**Hand-over note: arm for handling wire coils**

I visited a supplier to machine builders. They want a six-axis industrial robot arm with a coil gripper and a floor stand. Their customers place it at the end of wire-coiling lines, where people now lift coils by hand. Expect 500 a year. This is a middle-priced product: cost matters, but a stopped line costs more.

What they need:

- Payload 10 kg, gripper included. The usual coil weighs 3 kg, the heaviest 8 kg.
- Coils stand close together and can only be held from inside. Bores are 80 to 90 mm. The gripper must go 250 mm down before anything wider than the bore gets in the way.
- Grip at least twice the coil's weight, on bare wire and on film-wrapped coils. No coil may drop if the air fails, and the arm must not sink if power fails.
- Reach at least 1.4 m from the turning axis to the wrist centre, over at least 300° around the stand.
- Swing at 180°/s with the usual coil and 110°/s with the heaviest, all day.
- Floor plate no larger than 500 mm square. Arm, stand and gripper together under 250 kg.
- Indoor factory with dust and some splashing: IP54.

What it must fit:

- Tool face to ISO 9409-1-50-4-M6, because some builders fit their own tools.
- Some builders have their own beds, so the arm must also bolt down without our stand: four M16 on a 240 mm square.
- The existing control cabinet: 220 V servo drives for 5.6 kW of motors in all, two cables with size 10B heavy-duty plugs, and 6 bar air with its valve.

We are a machine shop with a jobbing foundry. There is no money for permanent moulds at this volume, and a few fitters assemble everything with hand tools.

**Design reasoning**

**1. What the coil does to the arm**

The gripper weighs about 2 kg, which leaves 8 kg for the coil. The coil hangs 537 mm from the wrist centre. Held level, it loads the wrist with 8 × 9.81 × 0.537 = 42 N m; with the gripper that is about 48 N m. The usual 3 kg coil asks about 22 N m.

Swinging at 200°/s and 1.54 m gives 3.49² × 1.54 = 18.8 m/s², or 1.9 g. With the tool plumb, the usual coil and the gripper then ask (3 × 0.537 + 2 × 0.3) × 18.8 = 42 N m, and with the heaviest coil 92 N m. At 130°/s the heaviest asks 39 N m.

**2. Reach and stand**

The shoulder axis is 150 mm ahead of the turning axis, the upper arm is 625 mm, and the forearm is 760 mm with an 85 mm offset. Reach is 150 + 625 + √(760² + 85²) = 1,540 mm.

The stand is 450 mm high, on legs of 70 × 4 mm square tube, with a 440 mm square floor plate. At full reach the arm and its load tip the stand about the plate's edge with about 48 kg m, against at most 34 kg m of weight holding it down. It must therefore be anchored, with four M16.

**3. Cables up the middle of the waist**

A motor on the turning axis would be simplest, but it blocks the cable way. The 1.8 kW motor stands 90 mm aside instead. A 32:88 gear pair drives a hollow cycloidal reducer, 89.5:1 in all. Eight leads pass a sleeve of 41 mm bore. Between a clip in the base and the entry plate above the sleeve, 590 mm of torsion cable takes ±165°, which is 280° per metre against a rating of 360°.

**4. An upper arm on one side**

A two-cheeked arm would have to span motor, housing and reducer, about 250 mm at both shoulder and elbow. A one-sided arm hangs on the reducers' own bearings and leaves the motors free.

The shoulder's 1,500 N m peak acts on eight M12 on a 96 mm circle: 1,500 / 0.048 / 8 = 3.9 kN each. At a friction of 0.15 each screw must clamp with 26 kN. The arm is hollow, with an open scoop at each end for the harness and the screws.

**5. A forearm that does not hang on its reducer**

A turning forearm tube bolted to the roll reducer is the short solution. The elbow's 610 N m peak, resisted at the wrist, puts about 610 × 0.59 / 0.76 = 470 N m of tilt on that reducer. Its bearing takes 258.

The outer neck therefore stands still and carries a ball bearing at its tip, on which the fork turns. A slim 38 mm steel shaft inside brings the torque. I estimate that the reducer then sees under half of its tilt rating; this is to be tested. Two wrist leads run through the shaft and twist ±190° over 460 mm.

**6. Wrist motors in the fork**

A motor for the tool axis in the head would add 1.4 kg at the far end and take its leads across the pitch joint. Both motors lie in the fork instead and drive by 5 mm pitch belts. The tool axis goes on through a cross shaft and mitre gears. No motor lead crosses the last two joints.

**7. Torque, axis by axis**

Link masses are estimates: upper arm 11 kg, elbow 18, forearm 13, head 5.

| Axis | Needs | Rated / peak, N m |
|---|---|---|
| J1 | about 70 kg m² to turn; the peak gives 17 rad/s², so 0.2 s to full speed | 405 / 1,200 |
| J2 | 9.81 × (11×0.30 + 18×0.68 + 13×1.17 + 15×1.39) = 506 N m with the tool plumb; 554 with it stretched out | 550 / 1,500 |
| J3 | 9.81 × (18×0.05 + 13×0.54 + 15×0.76) = 190 N m with the tool plumb; 238 with it stretched out | 245 / 610 |
| J4 | about 50 N m, tool level across the forearm; about 130 when J1 starts at its peak with the heaviest coil hanging | 61 / 137 |
| J5 | 48 N m level, 92 N m swung at full speed | 43 / 96 |
| J6 | little, since the coil is on the axis | 16 / 34 |

The motors add up to 2 × 1.8 + 1 + 2 × 0.4 + 0.2 = 5.6 kW. Every motor has a brake that holds without power. At J2 it holds 8 × 121 = 968 N m, at J3 344 and at J5 104.

**8. Holding a coil from inside**

Jaws that swing on one pivot would touch the bore at an edge. Three jaws on parallel links stay upright and open from 73 to 101 mm. A 50 mm cylinder pulls the rod with (50² − 20²) × π/4 × 0.6 = 990 N.

The heaviest coil needs 2 × 78.5 = 157 N. In an 80 mm bore the links lean 31° from the axis, and the tangent of that is 0.603. On slick film, at friction 0.18, they turn the pull into 2 × 990 × 0.603 / (1 + 0.18 × 0.603) = 1,077 N of jaw pressure, which holds 194 N. On bare wire, at 0.3, about 1,010 N holds 303 N. A 40 mm cylinder with a 16 mm rod would hold only 124 N on film, and a wrapped coil could slip off.

The larger cylinder weighs about 160 g more than that one. To keep the gripper within 2 kg, its pull rod is of aluminium and its three discs are bored out. It comes to 1.96 kg by estimate.

A pilot-operated check valve on the cylinder keeps the air in. The long tube is only 35 mm across, so the jaws go deep before the cage or hoses reach the coil.

**9. Hitting an end stop**

Rubber-padded blocks stop J1 and J3. At J1 a 25 mm mild steel pin is meant to bend, and at J2 thin aluminium cups fold. Both are cheap to change and spare the castings. Their forces are estimates, to be tested.

**Making 500 a year**

- *Base, turret:* ductile iron, sand cast and milled. Their weight sits low and does no harm.
- *Upper arm, elbow, neck, fork, head, cap, hood, fork covers:* A356, sand cast and milled, because every kilogram there loads J2. Sand moulds suit the volume; they ask for draft, rounded corners and stock on the machined faces.
- *Seats that must line up:* bored in one set-up in the fork; in the turret, elbow and head clocked on a pick-up bore.
- *Shafts, trunnion, tool flange:* turned C45. *J1 gears:* hobbed from 42CrMo4.
- *Base and battery covers, connector plate, motor plates, bracket, shims:* laser-cut sheet, bent where needed.
- *Gaskets:* die-cut NBR, 1 mm, squeezed to 0.85 mm.
- *Bought:* motors, reducers, bearings, belts, belt pulleys except one, mitre gears, seals, connectors, cylinder and valve.

**Assembly and service**

1. Weld the stand, then mill its top.
2. Join reducer and turret, bolt them to the base from below, clamp the cable loop inside, close the underside, and set the base on two dowels.
3. Fit the J1 and J2 drives, then the upper arm.
4. Build the elbow on the bench with both drives and the roll shaft; bolt it on.
5. Slide on the neck, then the fork; bolt the fork to the shaft through its throat.
6. Fit head, J5 reducer, J6 reducer and trunnion, then the wrist motors and belts.
7. Draw the harness on through the arm, close the other covers, fill with grease and set the zeros by the notches, at J2 by a pin.
8. Fit the gripper. It comes off whole by three screws and leaves its adapter on the flange.

The air hoses and the gripper switch's lead have their own conduit, through the open upper arm and over the forearm, so they can be changed without taking off a cover.

**Check against the brief**

| Target | Verdict |
|---|---|
| 10 kg payload | Met within peak torque, but barely: J5 needs 92 of 96 N m at 200°/s with the tool plumb, before the head's own weight, so the controller must be set to hold the heaviest coil to 130°/s; J4 needs about 130 of 137 at J1's hardest start, which must be softened. Not met all day: held level, J5 is over its 43 N m rating at 48, though under its reducer's 60 N m average limit; this costs life and calls for a larger reducer. With arm and tool stretched out level, J2 is just over its 550 N m rating at 554 and needs a higher ratio; J3 has 245 for 238, so the links must be weighed |
| Bores 80 to 90 mm | Met: 73 to 101 mm |
| 250 mm deep | Met: about 280 mm below the hose loop |
| Grip twice the weight | Met by calculation in an 80 mm bore, the worst: 303 N on bare wire (0.3) and 194 N on slick film (0.18), against 157 N. The hold on film is to be tested |
| Air or power fails | Power: met, as the brakes hold 968, 344 and 104 N m at J2, J3 and J5 against 554, 238 and 48. Air: the check valve shuts it in, but how long the grip lasts isn't shown; leakage over time to be tested |
| Reach 1.4 m, 300° | Met: 1.54 m, 330° |
| 180°/s usual, 110°/s heaviest | Met for steady swinging with the arm level and the tool plumb: J5 needs about 34 and 28 N m of its 43, and J2 up to 506 of its 550 on estimated masses. Swinging with the arm raised loads J2 more; this and the starts and stops of a full day's cycle are to be worked out for every drive, then tested |
| Floor plate 500 mm | Met: 440 mm |
| Under 250 kg | Met by estimate: 204 kg |
| IP54 | To be tested; the order for the J1 and J2 motors, which stand in the open, must still name it |
| Tool face, M16 square, cabinet | Met: four M6 on a 50 mm circle, the 240 mm square, 5.6 kW and two 10B plugs. Open: the cabinet must also take the gripper switch's lead, with two 24 V inputs, which the buyer must confirm |
| Middle price | Not costed; the parts must be priced at 500 a year before release |

Three more points stay open. With J3 far back, the harness conduit bends to a radius of little over two diameters instead of three: its loop must grow or J3's range shrink. The cable loop in the base is clamped from below, so changing it means lifting the arm off its stand; it needs a clamp within reach from the side. The J4 belt lies round the wrist leads, so changing it means drawing them back first. We must ask the buyer whether a line can stand still for that.

design.py (build123d, millimetres) builds the pieces and their assembly, and ends with product, the parts list, where each made piece names the folder of its shop programs. Its other words: bodies: what moves as one, the first standing still; joins: how the copies of a body hold; joints: a tree, each at 0 in the pose drawn; loops: pins that close a linkage; couples: gears, screws, belts and cables; cables: drawn only; order: each copy with the way it comes from, and how far; show: about six seconds of the product at work; stands: false if it is held, hung or bolted down; mounted: what a wall, door or bench holds; yearly: how many are made in a year; spec: the ratings, loads, sizes and flows of such a product; drives: what moves each axis; tools: tool points with their payload; unit: two parts of one bought reducer or screw; tolerances: datums, sizes and fits that matter, by piece. Part 1 of 6:

FILE: design.py
import functools
import math

from build123d import *


# ---- Axes
PEDESTAL_H = 450
SHOULDER_X, SHOULDER_Z = 150, 410  # J2, ahead of J1 and above the mounting face
ARM_L = 625  # J2 to J3
ELBOW_Z = 85  # J3 to the forearm line
FOREARM_L = 760  # to the wrist centre
WRIST_L = 117  # to the flange
Q1, Q2, Q3 = 18, 4, 24
Q5 = 90 - Q2 - Q3
LIMITS = {"J1": (-165, 165), "J2": (-80, 150), "J3": (-150, 75), "J4": (-190, 190), "J5": (-130, 130), "J6": (-360, 360)}

# ---- Screws and fits
PITCH = {3: 0.5, 4: 0.7, 5: 0.8, 6: 1, 8: 1.25, 10: 1.5, 12: 1.75, 16: 2}
CLEAR = {3: 3.4, 4: 4.5, 5: 5.5, 6: 6.6, 8: 9, 10: 11, 12: 13.5, 16: 18}
HEAD = {3: 5.5, 4: 7, 5: 8.5, 6: 10, 8: 13, 10: 16, 12: 18, 16: 24}
SINK = {3: 6.5, 4: 8, 5: 10, 6: 11, 8: 14, 10: 18, 12: 20}
KEY_AF = {3: 2.5, 4: 3, 5: 4, 6: 5, 8: 6, 10: 8, 12: 10, 16: 14}
LEAD_IN = 0.5
EDGE_BREAK = 0.3  # round the milled faces of the castings, whose edges are drawn square
SLIP, WIDE_SLIP = 0.03, 0.12  # off the diameter of a spigot; off one that is milled round, or that must share its place with a tight dowel
BEARING_FIT, SMALL_BEARING_FIT = 0.02, 0.01  # k5 to m5 on a shaft, N7 in a bore; a ring that stands still under its load sits in H7, or on a slip spigot
GLUE, PIN_PRESS = 0.06, 0.02  # off a sleeve that is set in retaining compound; off the reamed hole that grips a pin
WASHER = {4: (4.3, 9, 0.8), 5: (5.3, 10, 1), 8: (8.4, 16, 1.6), 12: (13, 24, 2.5), 16: (17, 30, 3)}  # ISO 7089
STOCK = 3  # on cast faces that are machined
DRAFT = 1.5
GASKET_T, GASKET_FITTED = 1, 0.85  # under every cover of a wiring space
NOTCH = (12, 4, 2)  # zero mark: a pair lies in line when its axis stands at zero
POINT = math.tan(math.radians(20))  # of a 140 degree drill


def circle(pcd, count, start=0):
    """Points evenly spaced on a bolt circle."""
    return [polar(pcd / 2, start + k * 360 / count) for k in range(count)]


def polar(r, angle):
    return r * math.cos(math.radians(angle)), r * math.sin(math.radians(angle))


def corners(w, h, x=0, y=0):
    return [(x + i * w / 2, y + j * h / 2) for i, j in ((1, 1), (-1, 1), (-1, -1), (1, -1))]


# ---- Pedestal
TOP_W, TOP_T, TOP_PLATE = 300, 18, 20  # faced after welding, from that plate
LEG_W, LEG_WALL, LEG_PITCH = 70, 4, 226
RAIL_H, RAIL_W = 100, 40
SOLE_W, SOLE_T = 440, 12
ANCHORS, DRAINS = corners(380, 380), corners(LEG_PITCH, LEG_PITCH)
TOP_SIZE, SOLE_SIZE = (TOP_W, TOP_W, 6), (SOLE_W, SOLE_W, 20)
PLATE_CHAMFER = 1  # round both faces of the two plates
LEG_L = PEDESTAL_H - TOP_T - SOLE_T
RAIL_L = LEG_PITCH - LEG_W

# ---- Base
FOOT_W, FOOT_T, SPOT_FACE = 284, 16, 2
FOOT_BOLTS = corners(240, 240)
FOOT_DOWELS, FOOT_DOWEL = [(128, 85), (-128, 85)], (10, 20)  # one in a hole of the foot, one in a slot
BASE_PART_Z = 12  # the mould's parting
BASE_R0, BASE_R1, BASE_H, BASE_WALL = 121, 108, 173, 13
DECK_Z0, DECK_Z1 = 135, 152
FEED_RIB, FEED_RIB_H, FEED_RIB_R, FEED_RIB_ANGLE = (30, 44, 8), 40, 104.5, -148  # inside the wall; the deck is fed through it from the side of the connector box
BASE_COVER_D, BASE_COVER_T, BASE_COVER_Z, BASE_COVER_SCREWS = 240, 2, 6, circle(229, 12, 15)
BUNDLE_CLIP_AT = (0, 45.5)  # under the deck
BOX_X, BOX_W, BOX_H, BOX_STEP = -210, 144, 128, -152  # connector box; it is a little larger behind the step
PLATE_Z, PLATE_W, PLATE_H, PLATE_T = 70, 134, 104, 5
PLATE_SCREWS = corners(120, 88)
SOCKET_Y, SOCKET_T, PLUG_L = -27, 4, 92  # power on this side, signals on the other
SOCKET_SCREWS, SOCKET_CUTOUT = corners(32, 83), (35, 60, 3)  # bulkhead housing of a heavy-duty connector, size 10B
EARTH_AT, BASE_EARTH_AT = (0, 0), (-35, 0)  # on the plate, and under the deck
BAY_Y, BAY_W, BAY_H = -136, 96, 125  # battery box
BAY_COVER, BAY_COVER_T, BAY_WINDOW, BOX_WINDOW = (86, 96, 5), 3, (59, 76, 6), (100, 76, 12)
BAY_SCREWS = corners(75, 70)
BOARD_W, BOARD_H, BOARD_T, BOARD_X, STANDOFF_H = 30, 66, 1.6, 12, 8
BOARD_HOLES, BOARD_PLUG_Y = [(0, 28), (0, -28)], 16
CELL_X, CELL_D, CELL_L, CELL_Z, HOLDER_T, HOLDER_HOLES = -17, 14.3, 50.3, 13, 2, [(0, 15), (0, -15)]
POST, POST_H = ((173, 36), (203, 42)), 206  # carries the J1 zero mark: radius and width at its foot
PIN_R, PIN_BOSS, PIN_BOSS_Z = 150, 54, 150  # the J1 stop pin stands in this boss
STOP_PIN, STOP_PIN_HEAD, STOP_PIN_SUNK = (25, 88), (32, 14), 34  # diameter and length; it bends at the boss under 20 kN, and takes 423 J in 26 degrees
LABEL, LABEL_T, LABEL_Z = (54, 42, 3), 0.5, 92  # rating plate, on the left
BASE_PLUG_Z, BASE_PLUG_Y, GREASE_R = 143, -109, 54

# ---- Servo motors: square, length, flange, spigot, bolt circle, screw, shaft, shaft length, key, rotor
BIG = dict(side=100, length=165, flange=10, spigot=95, pcd=115, screw=8, shaft=19, out=48, key=6, rotor=(54, 70))
MID = dict(side=80, length=170, flange=8, spigot=70, pcd=90, screw=5, shaft=19, out=35, key=6, rotor=(42, 48))
SMALL = dict(side=60, length=100, flange=6, spigot=50, pcd=70, screw=4, shaft=14, out=30, key=5, rotor=(28, 30))
LONG = dict(SMALL, length=114, rotor=(28, 44))
SPIGOT_H, ENCODER_L = 3, 24
MOTOR_PLUGS, MOTOR_PLUG_L = (-124, -153), 34  # power and encoder, behind the flange
ANGLED_PLUG_Z, ANGLED_PLUG_TURN = 15, -35  # the plugs of J1 are angled, and look down toward the sleeve
FLAT_PLUG, FLAT_PLUG_L = (12, 19, 4), 32  # hybrid plug of J3 to J6; it passes the J4 sleeve beside the other lead
KEY_PROUD = {4: 1.5, 5: 2, 6: 2.5}  # DIN 6885

# ---- Reducers, measured from the seat of the case toward the output
RV1 = dict(od=212, flange=37, spigot=176, rear=8, out=140, face=60, back=14, pcd=194, n=8, m=8, out_pcd=108, out_n=8, out_m=12, deep=22, bore=64, grease=(0, GREASE_R), dowel=(54, 0))
RV2 = dict(od=180, flange=29, spigot=148, rear=19, out=130, face=35, back=29, pcd=163, n=16, m=8, out_pcd=96, out_n=8, out_m=12, deep=22, bore=36, grease=(56, 0), dowel=(-48, 0))
RV3 = dict(od=133, flange=34, spigot=110, rear=18, out=94, face=40, back=24, pcd=121, n=16, m=5, out_pcd=70, out_n=8, out_m=8, deep=18, bore=36, grease=(0, 0), dowel=(35, 0))
SW4 = dict(od=115, flange=9, body=90, rear=27.5, top=18, out=76, face=21, pcd=102, n=12, m=4, out_pcd=57, out_n=12, out_m=4, deep=7, shaft=42, end=33.5, wave=48)
SW5 = dict(od=100, flange=4.5, body=85, rear=3.5, top=22.5, out=70, face=26.5, pcd=92.5, n=12, m=3, out_pcd=48, out_n=8, out_m=4, deep=8.5, shaft=14, end=18, wave=36)
SW6 = dict(od=84, flange=7, body=64, rear=28.5, top=19, out=54, face=20, pcd=74, n=12, m=3, out_pcd=40, out_n=12, out_m=3, deep=7, shaft=12, end=71, wave=32)
SW4_BORE, SW4_INPUT_SCREWS, SW6_RECESS, OUTPUT_DOWEL = 29, circle(35.5, 6), 26, (8, 16)
AIR, O_RING = 0.3, 2  # between the parts of a unit; cord of the rings
RING_SEAT, WAY_RING, DECK_RING, MOTOR_RING = 1.5, 10, 51, 90  # depth of a face seal's seat; bores of those round a grease way, the J1 sleeve and the J1 pinion
RING_GROOVE, OUTPUT_RING = 2.7, 58  # width of a ring's groove; bore of the one round the J5 output's screws
TRUNNION_CORD, TRUNNION_SEAT = 1.5, 1.15  # the ring round the trunnion's spigot, and the depth of its seat
PICK_UP, HEAD_PICK_UP = 45, 20  # bored together with a reducer's pilot, so that the far side can be clocked true to it
PLUG_RING = (10.2, 14, 1)  # copper, DIN 7603
RATIO = {"J1": 32.54, "J2": 121, "J3": 107.66, "J4": 80, "J5": 80, "J6": 50}
INPUT_HUB, INPUT_SEAL, INPUT_SEAL_W = 35, 52, 7

# ---- Turret
TURRET_Z, DISC_R, DISC_T = DECK_Z1 + RV1["face"], 118, 14
LUG_R, LUG_W, LUG_ANGLES = 150, 28, (60, -60, -145, 145)
EYE_BOLTS = [polar(135, a) for a in LUG_ANGLES[:3]]  # M12 threads to lift the folded arm by
GEARBOX_R, GEARBOX_Z = 104, 278
MODULE, GEAR_TEETH, PINION_TEETH, BACKLASH = 1.5, 88, 32, 0.1
J1_MOTOR_ANGLE, J1_MOTOR_Z = 128, 282
J1_MOTOR_AT = polar(MODULE * (GEAR_TEETH + PINION_TEETH) / 2, J1_MOTOR_ANGLE)
J1_CASE_START = J1_MOTOR_ANGLE + 22.5
GEAR_Z, GEAR_W, GEAR_PCD, GEAR_PILOT = 233, 14, 100, 62
GEAR_SCREWS = circle(GEAR_PCD, 6)  # they and their driver pass outside the gear's bearing, which is pressed on first
J1_BEARING, J1_BEARING_Z = (60, 78, 10), 252
GEAR_JOURNAL_Z, GEAR_JOURNAL_R = J1_BEARING_Z - GEAR_Z, (J1_BEARING[0] + BEARING_FIT) / 2
J1_SEAL, J1_SEAL_Z = (45, 62, 8), J1_BEARING_Z + J1_BEARING[2] + 1
PINION_W, PINION_L, PINION_HUB, PINION_SCREW_Z = 18, 44, 38, 34
SLEEVE_D, SLEEVE_BORE, SLEEVE_TOP = 45, 41, 276
ENTRY_SIZE, ENTRY_T, ENTRY_ANGLE, ENTRY_SCREWS = (90, 50, 25), 10, 27, circle(76, 2)  # cable entry plate over the sleeve
LEADS, LEAD_D = circle(28, 8, 45), (10, 7, 7, 10, 9, 9, 9, 9)  # power and encoder of J2, encoder and power of J1, then the hybrid leads of J3 to J6
RING_R, RING_Y0, RING_Y1 = 112, -37, 12  # shoulder ring
WINDOW_AT, WINDOW_SIZE = (-4, 322), (62, 52, 25)  # cable window in the side wall
TURRET_PLUG_AT, J2_OUTLET_Z = polar(62, 215), 59  # grease outlets
TURRET_CLIP_AT, TURRET_CLIP_Z = (27, -70), 305
STOP_L, STOP_W, STOP_H, STOP_GRIP, STOP_HOLES = 45, 25, 30, 20, circle(21, 2)
STOP_SUNK = 5  # each block stands in a groove, whose wall takes the blow
STOP_PAD = (40, 22, 6)  # rubber, on both flanks
J1_STOP_R, J2_STOP_R, J3_STOP_R = 145, 115.5, 93
J1_LUG, J1_LUG_H = ((92, 98), (170, 48)), 25  # carries the J1 block: radius and width at its foot
J2_STOP_ANGLES = (171, -101)  # forward from straight up
CUP_D, CUP_WALL, CUP_L, CUP_END, CUP_SUNK, CUP_Z = 20, 2, 28, 3, 2.5, 18  # a J2 stop's cup folds under 25 kN, and takes 333 J in 14 of its 17
ZERO_PIN, ZERO_PIN_R = 6, 124  # at zero a pin passes the lug on the shoulder ring and enters the arm's

# ---- Upper arm
ARM_R2, ARM_R3, ARM_FLANK_R = 82, 64, 1950
HUB_Y, ARM_INNER_Y, ARM_FLOOR_Y, ARM_PART_Y, ARM_OUTER_Y, ARM_WALL = -68, -86, -97, -112, -168, 12
ARM_FACET_W, ARM_FACET_D = 20, 26
HUB_PILOT = 4
SCOOP_Z2, SCOOP_Z3, SCOOP_W2, SCOOP_W3 = 104, 505, 88, 62
ARM_PADS, ARM_PAD_SIZE, ARM_PAD_HOLES = (160, 432), (54, 28, 6), [(16, 0), (-16, 0)]
J2_SCREW_Y, J3_SCREW_Y = -83, -87  # seats of the washers
ARM_PLUGS = (RV2["grease"], (0, ARM_L))  # x and z
ARM_CLIPS = ((-14, 78), (4, ARM_L - 62))  # x and z of their screws
J2_LUG, J2_LUG_Y = ((96, 26), (136, 50)), -41  # radius and width at its foot
J3_STOP_Y = -77

# ---- Elbow
BARREL_R, BARREL_Y0, BARREL_Y1 = 68, -32, 60
J3_MOTOR_Y, J3_OUTLET = 8, (0, -9.5, 1 - BARREL_R)
ELBOW_X0, ELBOW_X1, ELBOW_W, ELBOW_TOP = -52, 125, 100, 130
ELBOW_SLANT = [(ELBOW_X0, -10), (-9, -ELBOW_W / 2)]  # the rear right corner is cut back
TROUGH_X0, TROUGH_X1, TROUGH_W = ELBOW_X0 + 11, ELBOW_X1 - 6, 74
J3_SEAT_R = BARREL_R + 2  # the J3 reducer's flange lies sunk in the right wall
LEDGE_WALL = 7  # a ledge in the trough walls that seat off from the wiring
LEDGE_Y, LEDGE_Z = BARREL_Y0 + LEDGE_WALL, J3_SEAT_R + LEDGE_WALL
SNOUT_R, SNOUT_X = 57, 159  # its end is the seat of the J4 reducer, whose flange shows as a ring
J3_LUG, J3_LUG_ANGLES, J3_LUG_Y = ((73, 23), (106, 47)), (10, 95), -66  # radius and width at their feet
HOOD_H, HOOD_WALL, HOOD_SEAT = 53, 5, 8
HOOD_SCREWS = corners(88, 88, 60) + [(-22, 44)]  # the fifth takes the pull of the harness
HOOD_CLIP_AT, HOOD_CLIP_Z = (60, -30), HOOD_H + 4
GLAND_Y, GLAND_Z, GLAND_X, GLAND_T, GLAND_L, GLAND_SCREWS = 22, 25, ELBOW_X0 - 9, 4, 26, corners(36, 36)
GLAND_HOLES = corners(10, 10)  # one for each lead
GLAND_WAY = 32  # the leads pass it without touching
PAIR_D, PAIR_CLIP_AT, PAIR_CLIP_Z = 18, (26, -18.5), 73  # a clip on the floor holds the two wrist leads
CAP_L, CAP_WALL, CAP_SEAT, CAP_SCREWS, CAP_SCALLOPS = 140, 4.5, 8, circle(123, 4), circle(142, 4)
BRACKET_T, BRACKET_W, BRACKET_X, BRACKET_FOOT, BRACKET_LEG = 4, 86, 84, 35, 11.5
BRACKET_RELIEF, BRACKET_BOSS_X = 3, 63  # width of the round-ended slot beside each leg; middle of the bosses under the feet
BRACKET_SCREWS = corners(14, 74.5, BRACKET_BOSS_X)
SHIM_L, SHIM_T = 28, 1  # under each foot; shims in steps of 0.1 set the tension of the belt
J4_FLANGE_X, J4_OUT_X = 195, SNOUT_X + SW4["face"]
J4_FLANGE_T, J4_FLANGE_SINK, J4_SEAM = J4_FLANGE_X - SNOUT_X - SW4["flange"], 7, (2, 4)
SLEEVE4_D, SLEEVE4_BORE, SLEEVE4_X, SLEEVE4_SUNK = 27, 24, 96, 12
SLEEVE4_L = J4_OUT_X + SLEEVE4_SUNK - SLEEVE4_X

# ---- Belts, HTD 5M, all one to one
BELT_PITCH, BELT_W, PULLEY_TEETH, PULLEY_L = 5, 9, 30, 13.5
BELT_TEETH = {"J4": 52, "J5": 113, "J6": 87}
BELT_C = {j: (n - PULLEY_TEETH) * BELT_PITCH / 2 for j, n in BELT_TEETH.items()}
BELT_R = PULLEY_TEETH * BELT_PITCH / (2 * math.pi)
J4_PULLEY_W, J4_PULLEY_LIP, J4_TOOTH_L, J4_BELT_X = 21, 2, 13, 109.5
PULLEY_OD, PULLEY_RIM = 46.6, 51
GROOVE_DEPTH, GROOVE_ROOT, GROOVE_TIP, GROOVE_FLARE = 2.2, 1.6, 0.5, 6  # the groove H5M of ISO 13050: depth, two radii, lean of a flank
J4_MOTOR_Z = ELBOW_Z + BELT_C["J4"]
BRACKET_AXIS, BRACKET_PLATE, BELT_SLOT = J4_MOTOR_Z - ELBOW_TOP - SHIM_T, 32, 3

# ---- Forearm
NECK_L, NECK_FLANGE_R, NECK_FLANGE_L, NECK_R0, NECK_R1 = 267, 52, 24, 34, 32
NECK_PILOT, NECK_BORE, NECK_BORE_L = 70, 52, 30  # the bore is turned out so far at the tip
NECK_BEARING, NECK_TIP_L, NECK_GAP = (60, 78, 10), 10.5, 0.5  # the neck stands still, and the fork turns on its tip
NECK_SEAT, NECK_SCALLOP, NECK_ANGLES = 21, (20, 17, 3), [22.5 + 45 * k for k in range(8)]
NECK_SCREWS, FORK_SCREWS, FORK_DOWEL = [polar(44, a) for a in NECK_ANGLES], circle(37, 8, 22.5), (18.5, 0)
NECK_DOWEL, LINK_DOWEL = (44, 0), (5, 12)  # where it stands; its size and that of the fork's
FORK_X0 = J4_FLANGE_X + NECK_L - FOREARM_L  # from the wrist centre
FORK_RELIEF_X, FORK_HUB_X, FORK_SEAT_X = FORK_X0 + 12, FORK_X0 + 14.5, FORK_X0 + 23.5  # behind the bearing, end of the shaft, seat of the washers
SHAFT4_D, SHAFT4_BORE, SHAFT4_L = 38, 25, FOREARM_L + FORK_HUB_X - J4_OUT_X  # hollow, from the J4 reducer to the fork
SHAFT4_LIP, SHAFT4_FLANGE, SHAFT4_END, SHAFT4_RAMP = (80, 2), (68, 6), (48, 24), 14  # diameters and lengths
FORK_WAY, FORK_SEAT_D = 28, 48  # the seat of the washers is cut from behind, through the way of the leads
CLAMP_SIZE, CLAMP_T, CLAMP_SCREWS, CLAMP_LEADS = (26, 76, 13), 3, circle(62, 2, 90), circle(9.6, 2, 90)  # grips the wrist leads in the fork's wall
FORK_R, FORK_Y, GAP_Y, THROAT_X = 60, 59, 45, -100
BAY_X0, BAY_X1, FORK_BAY_R = -266, -108, 48
THROAT_BEVEL = (28, 46)  # length, and height at the throat: it lets the gripper by at the ends of J5
THROAT_HOLE = 62  # lets a driver reach the screws of the J4 shaft
FORK_CLIP_AT, FORK_PAD_Z, FORK_PADS, FORK_PAD_L = (-226, 12), 64, (-226, -152), 32
COVER_X0, COVER_H, COVER_WALL, COVER_SEAT = -278, 22, 4, 5
COVER_SCREWS = [(x, s * 54.5) for x in (-254, -163, -72) for s in (1, -1)] + [polar(55, 45), polar(55, -45)]
MOTOR_Y, MOTOR_PLATE_T, MOTOR_PLATE_SCREWS = 44.5, 4, corners(44, 82)
MOTOR_PLATE_SIZE = (62, 93, 7)
GASKET_OUT, GASKET_IN = (FORK_R, COVER_X0, 16), (FORK_R - 9.5, BAY_X0, 8)
J5_FLANGE_Y = -52
J5_BEARING, J5_BEARING_Y, J5_SPACER = (80, 100, 10), 47.2, (80.4, 89, 4)
PULLEY_Y = 61

# ---- Wrist
HEAD_R, HEAD_Y, HEAD_SNOUT_R, J6_SEAT = 70, 43, 44, 84
HEAD_OUT_Y, HEAD_WALL_Y, TRUNNION_PILOT = J5_FLANGE_Y - SW5["flange"] + SW5["face"], -23, 56
HEAD_PLUG_X, HEAD_PLUG_Y = 3 - HEAD_R, 15  # inlet on the left, drilled through a rib to the gears' teeth, and outlet on the right; the head is filled to three quarters
TRUNNION_SCREWS, TRUNNION_R, TRUNNION_END = circle(68, 6), (J5_BEARING[0] + BEARING_FIT) / 2, 60
TRUNNION_COLLAR, TRUNNION_SPIGOT_Y, TRUNNION_SPIGOT_R = J5_BEARING_Y + J5_BEARING[2], HEAD_Y - 6, (TRUNNION_PILOT - SLIP) / 2
CROSS_BEARING, CROSS_BEARING_Y = (15, 28, 7), (33, 52)
CROSS_SEAL, CROSS_SEAL_Y = (15, 24, 7), 51  # between the bearings, it keeps the gears' grease off the belt
CROSS_JOURNAL = CROSS_BEARING[0] + SMALL_BEARING_FIT / 2  # k5
MITRE_TEETH, MITRE_BORE, MITRE_FRONT, MITRE_BACK = 24, 12, 13, 29
MITRE_SHIM = (MITRE_BORE, 18, 1)  # between each gear and its shoulder, chosen to set the backlash
MITRE_KEY, MITRE_KEY_L, MITRE_KEY_Z, MITRE_SCREW_Z, MITRE_SHOULDER = 4, 10, 22, 24.5, MITRE_BACK + MITRE_SHIM[2]
CROSS_KEY_Z, CROSS_KEY_L = PULLEY_Y + PULLEY_L / 2, 12
TOOL_PCD, TOOL_RIM, TOOL_RECESS, TOOL_PIN = 50, 63, 31.5, 6  # ISO 9409-1-50-4-M6
TOOL_SCREWS = circle(TOOL_PCD, 4, 45)
TOOL_FLANGE_T = WRIST_L - J6_SEAT - SW6["face"]
FLANGE_SCREWS = circle(SW6["out_pcd"], 4, 30) + circle(SW6["out_pcd"], 4, 60)
TAB_T, TAB_SCREWS, TAB_CLIP_AT = 4, [polar(SW6["pcd"] / 2, a) for a in (255, 285)], (0, -52)  # the conduit bracket, under two screws of the J6 reducer

# ---- Gripper, measured down from the flange
DISC_D, ADAPTER_T, TOP_DISC_T, POST_D, CAGE_H, LOW_DISC_T = 102, 11, 11, 12, 75, 10
CAGE_Z, CAGE_SINK, DISC_DOWEL = ADAPTER_T + TOP_DISC_T, 5, polar(38, 45)
POSTS = circle(88, 6, 15)  # the screws in every other post go on into the adapter, so that the gripper comes off whole
CYLINDER_SIDE, CYLINDER_L, CYLINDER_SCREWS, STROKE = 62, 62, circle(67.9, 4), 25
DISC_BORE, DISC_ROOM, DISC_STEP = 24, (54, 7), (66, 2)  # these and the holes keep the gripper under 2 kg: bore of the upper discs, hollow under the cylinder, step round the robot's flange
UPPER_HOLES, LOWER_HOLES = (13, circle(82, 6, 105)[:5]), (24, circle(68, 6, -75)[:5])  # between the posts, but for the places of the dowel and the hose bush
GROOVE_AT, SWITCH_D, SWITCH_L = (CYLINDER_SIDE / 2 - 2.6, 12), 4, 36
TUBE_D, TUBE_WALL, TUBE_END = 35, 2.5, 343
TUBE_TOP = CAGE_Z + CAGE_H
VENT_D, VENT_FIRST, VENT_PITCH, VENT_ROWS, VENT_COLUMNS = 8, 24, 14, 15, 4
HUB_SCREW_Z, HUB_SPIGOT, HUB_L = 334, 18, 44
ROD_D, ROD_TOP = 8, CAGE_Z + CYLINDER_L + 7 - 12
JAW_ANGLES = (15, 135, 255)
LINK_L, LINK_W, LINK_T, PIN_D, PIN_L, SLOT_W = 31, 7, 3, 3, 12, 3.2
PIVOT_R, PIVOT_Z, LINK_ANGLE = 10, (356, 380), 59
LINK_OUT, LINK_DROP = LINK_L * math.sin(math.radians(LINK_ANGLE)), LINK_L * math.cos(math.radians(LINK_ANGLE))
JAW_R, JAW_T, JAW_ARC, JAW_L, JAW_PIN_R, JAW_TOP = 36, 6, 42, 76, 22, 354
JAW_INNER_ARC = 36  # the edges lean, so that a drill passes them to the pins
JAW_BEVEL = 5  # at 30 degrees, to lead the jaws into a coil
JAW_PINS = (PIVOT_Z[0] + LINK_DROP, PIVOT_Z[1] + LINK_DROP, PIVOT_Z[1] + LINK_DROP + 11)
SPIDER_Z, SPIDER_T = JAW_PINS[2] + LINK_DROP, 14
ROD_L = round(SPIDER_Z + SPIDER_T / 2 - ROD_TOP)
PORT_ANGLE, PORT_Z, PORT_R = -135, (6.5, 55.5), CYLINDER_SIDE / 2  # between two posts
FITTING_H, MOUTH_Z, MOUTH_DEEP = 15, 8, 9  # the fittings lie flat on the cylinder, inside the posts
FITTING_MOUTHS = ((6, 18, 8), (4, 18, -3))  # each mouth: its hose, how far down the cylinder it ends, and how far aside
VALVE_MOUTHS = ((6, 13, 0), (4, -16, 0))
BUSH_SIZE, BUSH_HOLES = (11, 27, 5.5), ((6, -9), (6, 0), (3, 8))  # the hoses and the switch's lead leave through the lower disc
PORT_D, PORT_PITCH = 9.73, 0.907  # G1/8
HARNESS_D, SIGNAL_D, TOOL_CONDUIT_D, BUNDLE_D = 28, 16, 20, 40
CLIP_REACH, CLIP_T, CLIP_TAB = {d: d / 2 + 9.5 for d in (HARNESS_D, TOOL_CONDUIT_D, BUNDLE_D, PAIR_D)}, 2.8, 2.2

# ---- Frames
WAIST = Pos(0, 0, PEDESTAL_H)
GROUND = Rot(0, 0, -Q1)
BASE = WAIST * GROUND
ARM = WAIST * Pos(SHOULDER_X, 0, SHOULDER_Z) * Rot(0, Q2, 0)
ELBOW = ARM * Pos(0, 0, ARM_L) * Rot(0, Q3, 0)
FORE = ELBOW * Pos(0, 0, ELBOW_Z)
FORK = FORE * Pos(FOREARM_L, 0, 0)
WRIST = FORK * Rot(0, Q5 - 90, 0)
TOOL = WRIST * Pos(0, 0, -WRIST_L)


# ======== Modelling helpers
ADD, CUT = Mode.ADD, Mode.SUBTRACT
ON = (Align.CENTER, Align.CENTER, Align.MIN)
UNDER = (Align.CENTER, Align.CENTER, Align.MAX)
SIDES = {"+X": ((0, 1, 0), (1, 0, 0)), "-X": ((0, 1, 0), (-1, 0, 0)), "+Y": ((1, 0, 0), (0, 1, 0)),
         "-Y": ((1, 0, 0), (0, -1, 0)), "+Z": ((1, 0, 0), (0, 0, 1)), "-Z": ((1, 0, 0), (0, 0, -1))}
FEATURES = []  # the machined features of the pieces built so far; the programs are written from them


def side(looks, x=0, y=0, z=0, turn=0):
    """A work plane through a point, looking along an axis."""
    return Plane(Plane((x, y, z), *SIDES[looks]).location * Rot(0, 0, turn))


def on(looks, x=0, y=0, z=0, turn=0):
    return side(looks, x, y, z, turn).location


def radial(angle, r, z):
    """A plane that looks outward at that angle, with its x along the axis."""
    return Plane((*polar(r, angle), z), (0, 0, 1), (*polar(1, angle), 0))


def outline(*points):
    """A closed sketch; a third number rounds that corner."""
    with BuildSketch() as sketch:
        Polygon(*[p[:2] for p in points], align=None)
        for x, y, r in (p for p in points if len(p) > 2):
            fillet(sketch.vertices().sort_by_distance((x, y, 0))[0], r)
    return sketch.sketch


def shape(size):
    """A circle of that diameter, or a rectangle (width, height, corner radius)."""
    with BuildSketch() as sketch:
        if not isinstance(size, tuple):
            Circle(size / 2)
        elif 2 * size[2] == min(size[:2]):
            SlotOverall(max(size[:2]), min(size[:2]), rotation=90 * (size[1] > size[0]))
        else:
            RectangleRounded(*size)
    return sketch.sketch


def wedge(rows, corner):
    """A stop lug along x, from rows of radius and width: its flanks lean, so that they meet the pads flat."""
    return outline(*[(r, -w / 2, corner) for r, w in rows], *[(r, w / 2, corner) for r, w in rows[::-1]])


def spun(*points):
    """A solid of revolution about z from (radius, z) points; a third number rounds that corner."""
    return Solid.revolve((Plane.XZ * outline(*points)).face(), 360, Axis.Z)


def chamfered(points):
    """(radius, z) points in which a third number has become a chamfer."""
    out = []
    for before, p, after in zip(points[-1:] + points[:-1], points, points[1:] + points[:1]):
        for q in (before, after) if len(p) > 2 else ():
            part = p[2] / math.dist(p[:2], q[:2])
            out.append((p[0] + (q[0] - p[0]) * part, p[1] + (q[1] - p[1]) * part))
        out += [p] * (len(p) == 2)
    return out


def pad(plane, size, height, draft=DRAFT, edge=0):
    """A drafted boss of that size or sketch that stands on the plane, with its top edge rounded."""
    with BuildPart() as boss:
        extrude(size if isinstance(size, Sketch) else shape(size), height, taper=draft)
        if edge:
            fillet(boss.edges().group_by(Axis.Z)[-1], edge)
    return plane * boss.part


def both_ways(plane, sketch, up, down, draft=DRAFT, edge=0):
    """A body drafted both ways from a parting plane."""
    with BuildPart() as body:
        extrude(sketch, up, taper=draft)
        add(mirror_z(pad_of(sketch, down, draft)))
        if edge:
            fillet(body.faces().sort_by(Axis.Z)[0].edges() + body.faces().sort_by(Axis.Z)[-1].edges(), edge)
    return plane * body.part


def pad_of(sketch, height, draft):
    with BuildPart() as body:
        extrude(sketch, height, taper=draft)
    return body.part


def mirror_z(solid):
    return solid.mirror(Plane.XY)


def blend(body, boss, radius, where=lambda place: True):
    """Body and boss as one, with a fillet where they meet."""
    with BuildPart() as blended:
        add(body)
        add(boss)
        fillet(new_edges(body, boss, combined=blended.part).filter_by(lambda e: where(e.center())), radius)
    return blended.part


def put(tool, plane, at=((0, 0),), mode=ADD):
    add([plane.location * Pos(*p) * tool for p in at], mode=mode)


def turned(*points):
    """The turned profile of a piece: (radius, z), with a chamfer as a third number."""
    profile = chamfered(list(points))
    FEATURES.append(dict(kind="turned", profile=profile))
    add(spun(*profile))


def recess(name, plane, size, depth, top=0, at=((0, 0),), open_d=0, island=0, fit=False):
    """A milled face or pocket, from top above the plane to depth below it. A fit has a lead-in at the plane; open_d is free already."""
    FEATURES.append(dict(kind="recess", name=name, plane=plane, size=size, depth=depth, top=top, at=at, open_d=open_d, island=island, fit=fit))
    if isinstance(size, tuple):
        tool = pad_of(Pos(0, 0, -depth) * shape(size), depth + top, 0)
    else:
        r, lead = size / 2, LEAD_IN * (fit and not island)
        mouth = [(r, -lead), (r + lead, 0)] + [(r + lead, top)] * (top > 0) if lead else [(r, top)]
        tool = spun((island / 2, -depth), (r, -depth), *mouth, (island / 2, top))
    put(tool, plane, at, CUT)


def faced(name, plane, size, top=2 * STOCK, at=((0, 0),), open_d=0):
    recess(name, plane, size, 0, top, at, open_d)


def ring_groove(name, plane, bore):
    """The groove of an O-ring in a face."""
    FEATURES.append(dict(kind="groove", name=name, plane=plane, at=[(0, 0)], bore=bore, width=RING_GROOVE, depth=RING_SEAT))
    put(spun((bore / 2, 0), (bore / 2, -RING_SEAT), (bore / 2 + RING_GROOVE, -RING_SEAT), (bore / 2 + RING_GROOVE, 0)), plane, mode=CUT)


def drilled(name, plane, at, d, depth, sink=None, top=0, ream=False):
    """Holes with the drill's point; sink is a counterbore's diameter and depth, top how far above the plane the cut starts."""
    FEATURES.append(dict(kind="hole", name=name, plane=plane, at=at, d=d, depth=depth, sink=sink, top=top, ream=ream))
    r = d / 2
    mouth = [(r, -sink[1]), (sink[0] / 2, -sink[1]), (sink[0] / 2, top)] if sink else [(r, top)]
    put(spun((0, -depth - r * POINT), (r, -depth), *mouth, (0, top)), plane, at, CUT)


def counterbored(name, plane, at, d, depth):
    FEATURES.append(dict(kind="counterbore", name=name, plane=plane, at=at, d=d, depth=depth))
    put(spun((0, -depth), (d / 2, -depth), (d / 2, 0), (0, 0)), plane, at, CUT)


def tapped(name, plane, at, m, depth, pitch=None, beyond=None):
    """Threads at their major diameter, over a tap drill that goes three pitches further."""
    pitch = pitch or PITCH[m]
    core, beyond = round(m - pitch, 1), beyond or 3 * pitch
    FEATURES.append(dict(kind="thread", name=name, plane=plane, at=at, m=m, depth=depth, pitch=pitch, d=core, drill=depth + beyond))
    put(spun((0, -depth - beyond - core / 2 * POINT), (core / 2, -depth - beyond), (core / 2, -depth), (m / 2, -depth), (m / 2, 0), (0, 0)), plane, at, CUT)


def plug_port(name, plane, at, depth, top=2 * STOCK, thread=10):
    """A spot-faced M10 x 1 port for a grease plug."""
    faced(name + " spot face", plane, 18, top, at)
    tapped(name, plane, at, 10, thread, pitch=1, beyond=depth - thread)


def zero_mark(joint, plane, depth=2, top=1.5):
    recess(joint + " zero mark", plane, NOTCH, depth, top)


def dowel_hole(name, plane, at, dowel, tight):
    """It takes half the dowel."""
    d, length = dowel
    drilled(name, plane, at, d - PIN_PRESS if tight else d + SLIP, length / 2 + 2, ream=True)


def stop_seat(joint, plane, depth, beyond=2.5):
    """The groove and the threads of a stop block; the plane is the groove's floor, its x points away from the axis."""
    recess(f"groove of a {joint} stop", plane.offset(STOP_SUNK), (STOP_L + 14, STOP_W + 0.1, 3), STOP_SUNK, 1, [(3.5, 0)])
    tapped(joint + " stop screws", plane, STOP_HOLES, 10, depth, beyond=beyond)


def pick_up(plane, size, depth):
    recess("pick-up bore", plane, size, depth, open_d=size - 12, fit=True)


def gasket(outside, inside, screws, m):
    with BuildPart() as rubber:
        extrude(outside, GASKET_T)
        extrude(inside, GASKET_T, mode=CUT)
        with Locations(*screws):
            Hole(CLEAR[m] / 2)
    return rubber.part


def keyway(bore, key, z0, z1):
    """A DIN 6885 keyway in a hub, toward +x."""
    with Locations((0, 0, z0)):
        Box(bore / 2 + KEY_PROUD[key] + 0.3, key + 0.02, z1 - z0, align=(Align.MIN, Align.CENTER, Align.MIN), mode=CUT)


def shaft_key(d, key, z0, z1):
    """A round-ended key that stands in a shaft, toward +x."""
    add(Plane((d / 2 + KEY_PROUD[key] - key, 0, (z0 + z1) / 2), (0, 0, 1), (1, 0, 0)) * pad_of(shape((z1 - z0, key, key / 2)), key, 0))


def flank(teeth, r):
    """Half the angle that an involute tooth takes up at that radius."""
    involute = lambda a: math.tan(a) - a
    pitch_r = MODULE * teeth / 2
    base_r = pitch_r * math.cos(math.radians(20))
    return math.degrees((math.pi * MODULE - 2 * BACKLASH) / (4 * pitch_r) + involute(math.radians(20)) - involute(math.acos(min(base_r / r, 1))))


def tooth_gaps(teeth):
    """What the hob takes out of a blank; a tooth points along +x."""
    pitch_r = MODULE * teeth / 2
    root, low, tip = pitch_r - 1.25 * MODULE, pitch_r - 0.85 * MODULE, pitch_r + 1.2 * MODULE
    half = lambda r, s: polar(r, s * (180 / teeth - flank(teeth, r)))
    with BuildSketch() as gap:
        with BuildLine():
            for s in (1, -1):
                ThreePointArc(half(low, s), half(pitch_r + 0.15 * MODULE, s), half(tip, s))
            Line(half(tip, 1), half(tip, -1))
            ThreePointArc(half(low, 1), (root, 0), half(low, -1))
        make_face()
    return [Rot(0, 0, (k + 0.5) * 360 / teeth) * gap.face() for k in range(teeth)]


# ======== Pedestal
def make_pedestal_top():
    face = side("+Z", z=TOP_T)
    with BuildPart() as top:
        extrude(shape(TOP_SIZE), TOP_PLATE)
        faced("seat of the base", face, (TOP_W + 20, TOP_W + 20, 10), TOP_PLATE - TOP_T)
        chamfer(top.edges().filter_by(Plane.XY), PLATE_CHAMFER)
        tapped("base bolts", face, FOOT_BOLTS, 16, TOP_T + 5)
        dowel_hole("dowels", face, FOOT_DOWELS, FOOT_DOWEL, True)
        drilled("vents of the legs", face, corners(196, 196), 6, TOP_T + 2)
    return top.part


def make_pedestal_sole():
    with BuildPart() as sole:
        extrude(shape(SOLE_SIZE), SOLE_T)
        chamfer(sole.edges().filter_by(Plane.XY), PLATE_CHAMFER)
        with Locations(*ANCHORS):
            Hole(CLEAR[16] / 2)
        drilled("drains of the legs", side("+Z", z=SOLE_T), DRAINS, CLEAR[6], SOLE_T + 3)
    return sole.part


def box_tube(w, h, length):
    with BuildPart() as tube:
        with BuildSketch():
            RectangleRounded(w, h, 1.5 * LEG_WALL)
            RectangleRounded(w - 2 * LEG_WALL, h - 2 * LEG_WALL, 0.5 * LEG_WALL, mode=CUT)
        extrude(amount=length)
    return tube.part


def make_pedestal_leg():
    return box_tube(LEG_W, LEG_W, LEG_L)


def make_pedestal_rail():
    with BuildPart() as rail:
        add(box_tube(RAIL_W, RAIL_H, RAIL_L))
        drilled("vent", side("+Y", y=RAIL_H / 2, z=RAIL_L / 2), [(0, 0)], 5, LEG_WALL + 2)
    return rail.part


# ======== Base
@functools.cache
def base_skin():
    parting = side("+Z", z=BASE_PART_Z)
    above = lambda place: place.Z > BASE_PART_Z + 0.1
    body = spun((0, BASE_PART_Z), (BASE_R0 + 1.5, BASE_PART_Z), (BASE_R1, BASE_H + STOCK), (0, BASE_H + STOCK))
    box = pad(side("+Z", BOX_X - 5.5 + 77.5, 0, BASE_PART_Z), (155, BOX_W + 4, 10), BOX_H - BASE_PART_Z, edge=6)
    step = pad(side("+Z", (BOX_X - 6 + BOX_STEP) / 2, 0, BASE_PART_Z), (BOX_STEP - BOX_X + 6, BOX_W + 9, 5), BOX_H + 4 - BASE_PART_Z, edge=4)
    post = pad(side("+Z", z=BOX_H - 10, turn=180), wedge(POST, 6), POST_H - BOX_H + 10, 1, 2)
    boss = pad(side("+Z", -PIN_R, 0, BOX_H - 10), PIN_BOSS + 3, PIN_BOSS_Z + 2 - BOX_H + 10, 2.5, 1)
    bay = pad(side("+Z", 0, BAY_Y - 5 + 30, BASE_PART_Z), (BAY_W + 4, 60, 8), BAY_H - BASE_PART_Z, edge=4)
    with BuildPart() as skin:
        add([blend(blend(body, blend(box, post, 3), 8, above), bay, 6, above), step, boss])
        add(spun((0, BASE_PART_Z), (BASE_R0 + 15, BASE_PART_Z), (BASE_R0 + 14, FOOT_T + 0.5), (BASE_R0 + 2, FOOT_T + 4, 14), (BASE_R0 - 4, FOOT_T + 26), (0, FOOT_T + 26)))
        add(pad(parting, (FOOT_W, FOOT_W, 22), FOOT_T - BASE_PART_Z, 12, 2))
        add(pad(side("-Z", z=BASE_PART_Z), (FOOT_W, FOOT_W, 22), BASE_PART_Z + STOCK, 3))
        for turn in (0, 90):  # the foot bears on its corners
            add(pad(side("+Z", z=-STOCK - 1, turn=turn), (FOOT_W + 60, 120 + turn / 45, 10), STOCK + 4 + turn / 180, 20), mode=CUT)
    return skin.part


@functools.cache
def base_room():
    with BuildPart() as room:
        add(spun((0, -20), (BASE_R0 - BASE_WALL + 3, -20), (BASE_R1 - BASE_WALL + 3, DECK_Z0 - 2, 10), (18, DECK_Z0 - 2), (18, DECK_Z1 + 4), (91, DECK_Z1 + 4, 3), (92, BASE_H + 20), (0, BASE_H + 20)))
        add(pad(side("-Z", *polar(FEED_RIB_R, FEED_RIB_ANGLE), DECK_Z0, -FEED_RIB_ANGLE), FEED_RIB, FEED_RIB_H, edge=6), mode=CUT)
        add(pad(side("-X", -60, 0, PLATE_Z), BOX_WINDOW, 180, -0.6))
        add(pad(side("-Y", 0, -70, PLATE_Z), BAY_WINDOW, 95, -0.6))
    return room.part


def ring_seat(name, plane, bore, at=((0, 0),)):
    """The seat of an O-ring that seals between two faces, squeezed by a quarter"""
    counterbored("ring's seat at the " + name, plane, at, bore + 2 * O_RING, RING_SEAT)


def make_base():
    with BuildPart() as base:
        add(base_skin())
        add(base_room(), mode=CUT)
        faced("mounting face", side("-Z"), 390, open_d=190)
        recess("seat of the bottom cover", side("-Z"), BASE_COVER_D + 2, BASE_COVER_Z, open_d=206)
        tapped("bottom cover screws", side("-Z", z=BASE_COVER_Z), BASE_COVER_SCREWS, 4, 9)
        hole, slot = [(x, -y) for x, y in FOOT_DOWELS]
        dowel_hole("dowel", side("-Z"), [hole], FOOT_DOWEL, False)
        recess("slot of the second dowel", side("-Z"), (FOOT_DOWEL[0] + 4, FOOT_DOWEL[0] + SLIP, 3), FOOT_DOWEL[1] / 2 + 1, at=[slot])
        faced("underside of the deck", side("-Z", z=DECK_Z0), 176, 3, open_d=34)
        tapped("clip screw", side("-Z", z=DECK_Z0), [(BUNDLE_CLIP_AT[0], -BUNDLE_CLIP_AT[1])], 6, 11.5, beyond=2)
        recess("seat of the cable sleeve", side("-Z", z=DECK_Z0), SLEEVE_D, 23, open_d=34, fit=True)
        drilled("carrier screws", side("-Z", z=DECK_Z0), circle(RV1["out_pcd"], RV1["out_n"], 22.5), CLEAR[12], 23)
        tapped("earth screw", side("-Z", z=DECK_Z0), [BASE_EARTH_AT], 5, 9)
        faced("rim", side("+Z", z=BASE_H), 226, open_d=176)
        recess("pilot of the J1 carrier", side("+Z", z=DECK_Z1 + 4), RV1["out"], 4, open_d=44, fit=True)
        recess("seat of the deck's ring", side("+Z", z=DECK_Z1), DECK_RING + 2 * O_RING, RING_SEAT, open_d=44)
        ring_seat("grease way", side("+Z", z=DECK_Z1), WAY_RING, [(0, -GREASE_R)])
        dowel_hole("dowel of the J1 carrier", side("+Z", z=DECK_Z1), [RV1["dowel"]], OUTPUT_DOWEL, True)
        zero_mark("J1", side("+Z", -POST[0][0] - 5, 0, POST_H))
        faced("boss of the stop pin", side("+Z", -PIN_R, 0, PIN_BOSS_Z), STOP_PIN[0] + 13, 2.5)
        recess("seat of the stop pin", side("+Z", -PIN_R, 0, PIN_BOSS_Z), STOP_PIN[0], STOP_PIN_SUNK, fit=True)
        drilled("foot bolts", side("+Z", z=FOOT_T), FOOT_BOLTS, CLEAR[16], FOOT_T + 5, sink=(32, SPOT_FACE))
        drilled("grease way", side("+Z", z=DECK_Z1), [(0, -GREASE_R)], 6, DECK_Z1 - BASE_PLUG_Z)
        faced("face of the connector plate", side("-X", BOX_X, 0, PLATE_Z), (BOX_W + 30, 140, 10), 7)
        tapped("connector plate screws", side("-X", BOX_X, 0, PLATE_Z), PLATE_SCREWS, 5, 10)
        faced("face of the battery cover", side("-Y", 0, BAY_Y, PLATE_Z + 6), (BAY_W + 30, 116, 10), 7)
        tapped("battery cover screws", side("-Y", 0, BAY_Y, PLATE_Z), BAY_SCREWS, 4, 10)
        plug_port("J1 grease inlet", side("-Y", 0, BASE_PLUG_Y, BASE_PLUG_Z), [(0, 0)], -BASE_PLUG_Y - GREASE_R)
    return base.part


def make_stop_pin():
    (d, length), (head, head_l) = STOP_PIN, STOP_PIN_HEAD
    with BuildPart() as pin:
        turned((0, 0), ((d - GLUE) / 2, 0, 1), ((d - GLUE) / 2, length - head_l - 3.5), (head / 2, length - head_l), (head / 2, length, 1), (0, length))
    return pin.part


BASE_LEAN = math.degrees(math.atan((BASE_R0 + 1.5 - BASE_R1) / (BASE_H + STOCK - BASE_PART_Z)))
LABEL_AT = BASE_R0 + 1.5 - (LABEL_Z - BASE_PART_Z) * math.tan(math.radians(BASE_LEAN))
LABEL_R = round(LABEL_AT + 2)

def make_rating_plate():  # rolled to the base; z looks outward
    w, h, corner = LABEL
    with BuildPart() as plate:
        add(on("+Y", 0, -h / 2, -LABEL_R) * make_ring(2 * LABEL_R, 2 * (LABEL_R + LABEL_T), h))
        extrude(shape((2 * LABEL_R * math.sin(w / 2 / LABEL_R), h, corner)), 8, both=True, mode=Mode.INTERSECT)
    return plate.part


def make_base_cover():
    with BuildPart() as cover:
        Cylinder(BASE_COVER_D / 2, BASE_COVER_T, align=ON)
        with Locations(*BASE_COVER_SCREWS):
            Hole(CLEAR[4] / 2)
    return cover.part


def make_base_gasket():
    return gasket(shape(BASE_COVER_D), shape(BASE_COVER_D - 22), BASE_COVER_SCREWS, 4)


def make_connector_gasket():
    return gasket(shape((PLATE_W, PLATE_H, 6)), shape(BOX_WINDOW), PLATE_SCREWS, 5)


def make_battery_gasket():
    return gasket(shape(BAY_COVER), shape(BAY_WINDOW), BAY_SCREWS, 4)


def make_connector_plate():
    with BuildPart() as plate:
        with BuildSketch():
            RectangleRounded(PLATE_W, PLATE_H, 6)
            with Locations((SOCKET_Y, 0), (-SOCKET_Y, 0)):
                RectangleRounded(*SOCKET_CUTOUT, mode=CUT)
            with Locations(*PLATE_SCREWS):
                Circle(CLEAR[5] / 2, mode=CUT)
        extrude(amount=PLATE_T)
        tapped("socket screws and earth screw", side("+Z", z=PLATE_T), [(s * SOCKET_Y + x, y) for s in (1, -1) for x, y in SOCKET_SCREWS] + [EARTH_AT], 4, PLATE_T + 2)
    return plate.part


def make_battery_cover():  # z looks into the base
    with BuildPart() as cover:
        with BuildSketch():
            RectangleRounded(*BAY_COVER)
            with Locations(*BAY_SCREWS):
                Circle(CLEAR[4] / 2, mode=CUT)
            with Locations(*[(BOARD_X + x, y) for x, y in BOARD_HOLES]):
                Circle(CLEAR[3] / 2, mode=CUT)
        extrude(amount=BAY_COVER_T)
        tapped("cell holder screws", side("+Z", CELL_X, 0, BAY_COVER_T), HOLDER_HOLES, 3, BAY_COVER_T + 1.5)
    return cover.part


def make_battery_board():
    with BuildPart() as board:
        with BuildSketch():
            Rectangle(BOARD_W, BOARD_H)
            with Locations(*BOARD_HOLES):
                Circle(1.6, mode=CUT)
        extrude(amount=BOARD_T)
    return board.part


def make_j1_sleeve():
    r, bore, top = (SLEEVE_D - GLUE) / 2, SLEEVE_BORE / 2, SLEEVE_TOP - DECK_Z0
    with BuildPart() as sleeve:
        turned((bore, -5, 2.5), (SLEEVE_D / 2 + 2, -5, 0.5), (SLEEVE_D / 2 + 2, 0), (r, 0), (r, top, 0.8), (bore, top, 0.5))
    return sleeve.part


# ======== J1 gears
def make_centre_gear():
    tip, journal = MODULE * (GEAR_TEETH + 2) / 2, GEAR_JOURNAL_R
    with BuildPart() as gear:
        turned((GEAR_PILOT / 2, 0, LEAD_IN), (tip, 0, 0.5), (tip, GEAR_W, 0.5), (journal + 3, GEAR_W, 1), (journal + 3, GEAR_JOURNAL_Z), (journal, GEAR_JOURNAL_Z),
               (journal, GEAR_JOURNAL_Z + J1_BEARING[2] - 0.5, LEAD_IN), (24, GEAR_JOURNAL_Z + J1_BEARING[2] - 0.5, 0.5), (24, 3.5), (GEAR_PILOT / 2, 3.5))
        drilled("screws", side("+Z", z=GEAR_W), GEAR_SCREWS, CLEAR[5], GEAR_W + 1, sink=(SINK[5], 6))
        extrude(tooth_gaps(GEAR_TEETH), GEAR_W, mode=CUT)
    return gear.part


def make_j1_pinion():
    tip, bore = MODULE * (PINION_TEETH + 2) / 2, BIG["shaft"] / 2
    with BuildPart() as pinion:
        turned((bore, 0, LEAD_IN), (tip, 0, 0.5), (tip, PINION_W, 0.5), (PINION_HUB / 2, PINION_W, 1), (PINION_HUB / 2, PINION_L, 1), (bore, PINION_L, LEAD_IN))
        tapped("set screw", side("+X", PINION_HUB / 2, 0, PINION_SCREW_Z), [(0, 0)], 6, 12)
        keyway(BIG["shaft"], BIG["key"], 0, PINION_L)
        extrude(tooth_gaps(PINION_TEETH), PINION_W, mode=CUT)
    return pinion.part


# ======== Turret
def round_j2(r, angle):
    """x and z in the turret of a point at r from J2, so many degrees forward of straight up."""
    up, forward = polar(r, angle)
    return SHOULDER_X + forward, SHOULDER_Z + up


J2_STOPS = [Plane(on("-Y", round_j2(J2_STOP_R, a)[0], RING_Y0 + STOP_SUNK, round_j2(J2_STOP_R, a)[1], 90 - a) * Pos(0, -s * (CUP_L - CUP_SUNK))) for a, s in zip(J2_STOP_ANGLES, (1, -1))]
RIM_ROWS = [(*round_j2(96, a), a - 90, high) for a, high in ((20, 10), (50, 17), (80, 25), (110, 34), (140, 43))] + [(160, 299, 57, 50), (114, 272, 58, 53), (70, 246, 58, 54)]
J1_STOP = side("-Z", J1_STOP_R, 0, TURRET_Z + STOP_SUNK)
J1_MOTOR = side("+Z", *J1_MOTOR_AT, J1_MOTOR_Z, J1_MOTOR_ANGLE)


@functools.cache
def turret_foot():
    """The disc, its lugs, the gear box and the seat of the J1 motor."""
    z0, z1 = TURRET_Z - STOCK, TURRET_Z + DISC_T
    disc = spun((0, z0), (DISC_R + 0.3, z0), (DISC_R - 0.3, z1, 4), (GEARBOX_R, z1 + 2, 6), (GEARBOX_R - 3, GEARBOX_Z, 16), (0, GEARBOX_Z))
    seat = pad(side("+Z", *J1_MOTOR_AT, z0, J1_MOTOR_ANGLE), (110, 110, 20), J1_MOTOR_Z + STOCK - z0, edge=2)
    with BuildPart() as foot:
        add(blend(disc, seat, 4, lambda place: place.Z > z0 + 0.1))
        for angle in LUG_ANGLES:
            add(pad(side("+Z", *polar(LUG_R - 27, angle), z0, angle), (54, LUG_W, 5), z1 - z0 + 1, 3, 2))
        add(pad(side("+Z", z=z0), wedge(J1_LUG, 6), J1_LUG_H + STOCK, 3, 3))
    return foot.part


@functools.cache
def turret_skin():
    right, left = RING_Y0 - STOCK, RING_Y1 + STOCK
    with BuildPart() as web:
        extrude(side("-Y", y=-9) * outline((34, 250), (98, 236), (140, 272, 60), round_j2(106, 140), round_j2(100, -45), (34, 440, 20)), 26)
        fillet(web.faces().sort_by(Axis.Y)[0].edges() + web.faces().sort_by(Axis.Y)[-1].edges(), 5)
    with BuildPart() as rim:  # sweeps from the front of the ring down to the gear box, and grows wider on the way
        loft([on("+Z", x, (high - 22) / 2, z) * Rot(0, lean, 0) * shape((24, high + 22, 9)) for x, z, lean, high in RIM_ROWS])
    with BuildPart() as wall:  # shields the harness on the right
        extrude(side("-Y", y=-6) * outline((-62, 240), (70, 240), (100, 470), (44, 440, 60), (-54, 376, 30)), 80)
        extrude(side("+Z", z=230) * outline((-90, -64), (-30, -64, 90), (40, -34, 60), (110, -34), (110, -16), (36, -16, 76), (-34, -46, 72), (-90, -46)), 260, mode=Mode.INTERSECT)
        extrude(side("-Y", WINDOW_AT[0], 0, WINDOW_AT[1]) * shape(WINDOW_SIZE), 90, mode=CUT)
        add(on("-Y", SHOULDER_X, RING_Y0 + 1, SHOULDER_Z) * spun((0, 0), (J2_LUG[1][0] + 3, 0, 10), (J2_LUG[1][0] + 33, 30), (0, 30)), mode=CUT)  # lets the arm's lug by
    ring = on("+Y", SHOULDER_X, 0, SHOULDER_Z) * spun((0, right), (RING_R, right, 3), (RING_R, left - 14, 12), (RING_R - 22, left, 6), (0, left))
    mark = on("+Z", SHOULDER_X, -14, SHOULDER_Z + RING_R - 8) * spun((0, 0), (16, 0), (7, 42, 6), (0, 42))  # lug of the zero pin
    with BuildPart() as skin:
        add([blend(turret_foot(), rim.part, 6), blend(blend(ring, web.part, 4), mark, 5), wall.part])
        add(pad(side("+Z", TURRET_CLIP_AT[0] - 15, TURRET_CLIP_AT[1] + 13, GEARBOX_Z - 2), (52, 46, 8), TURRET_CLIP_Z - GEARBOX_Z + 2, 2, 1.5))  # boss of the harness clip
        for stop in J2_STOPS:
            add(pad(stop.offset(-29), (STOP_L + 6, STOP_W + 20, 7), 29 + STOP_SUNK + STOCK - 1, 2))
    return skin.part
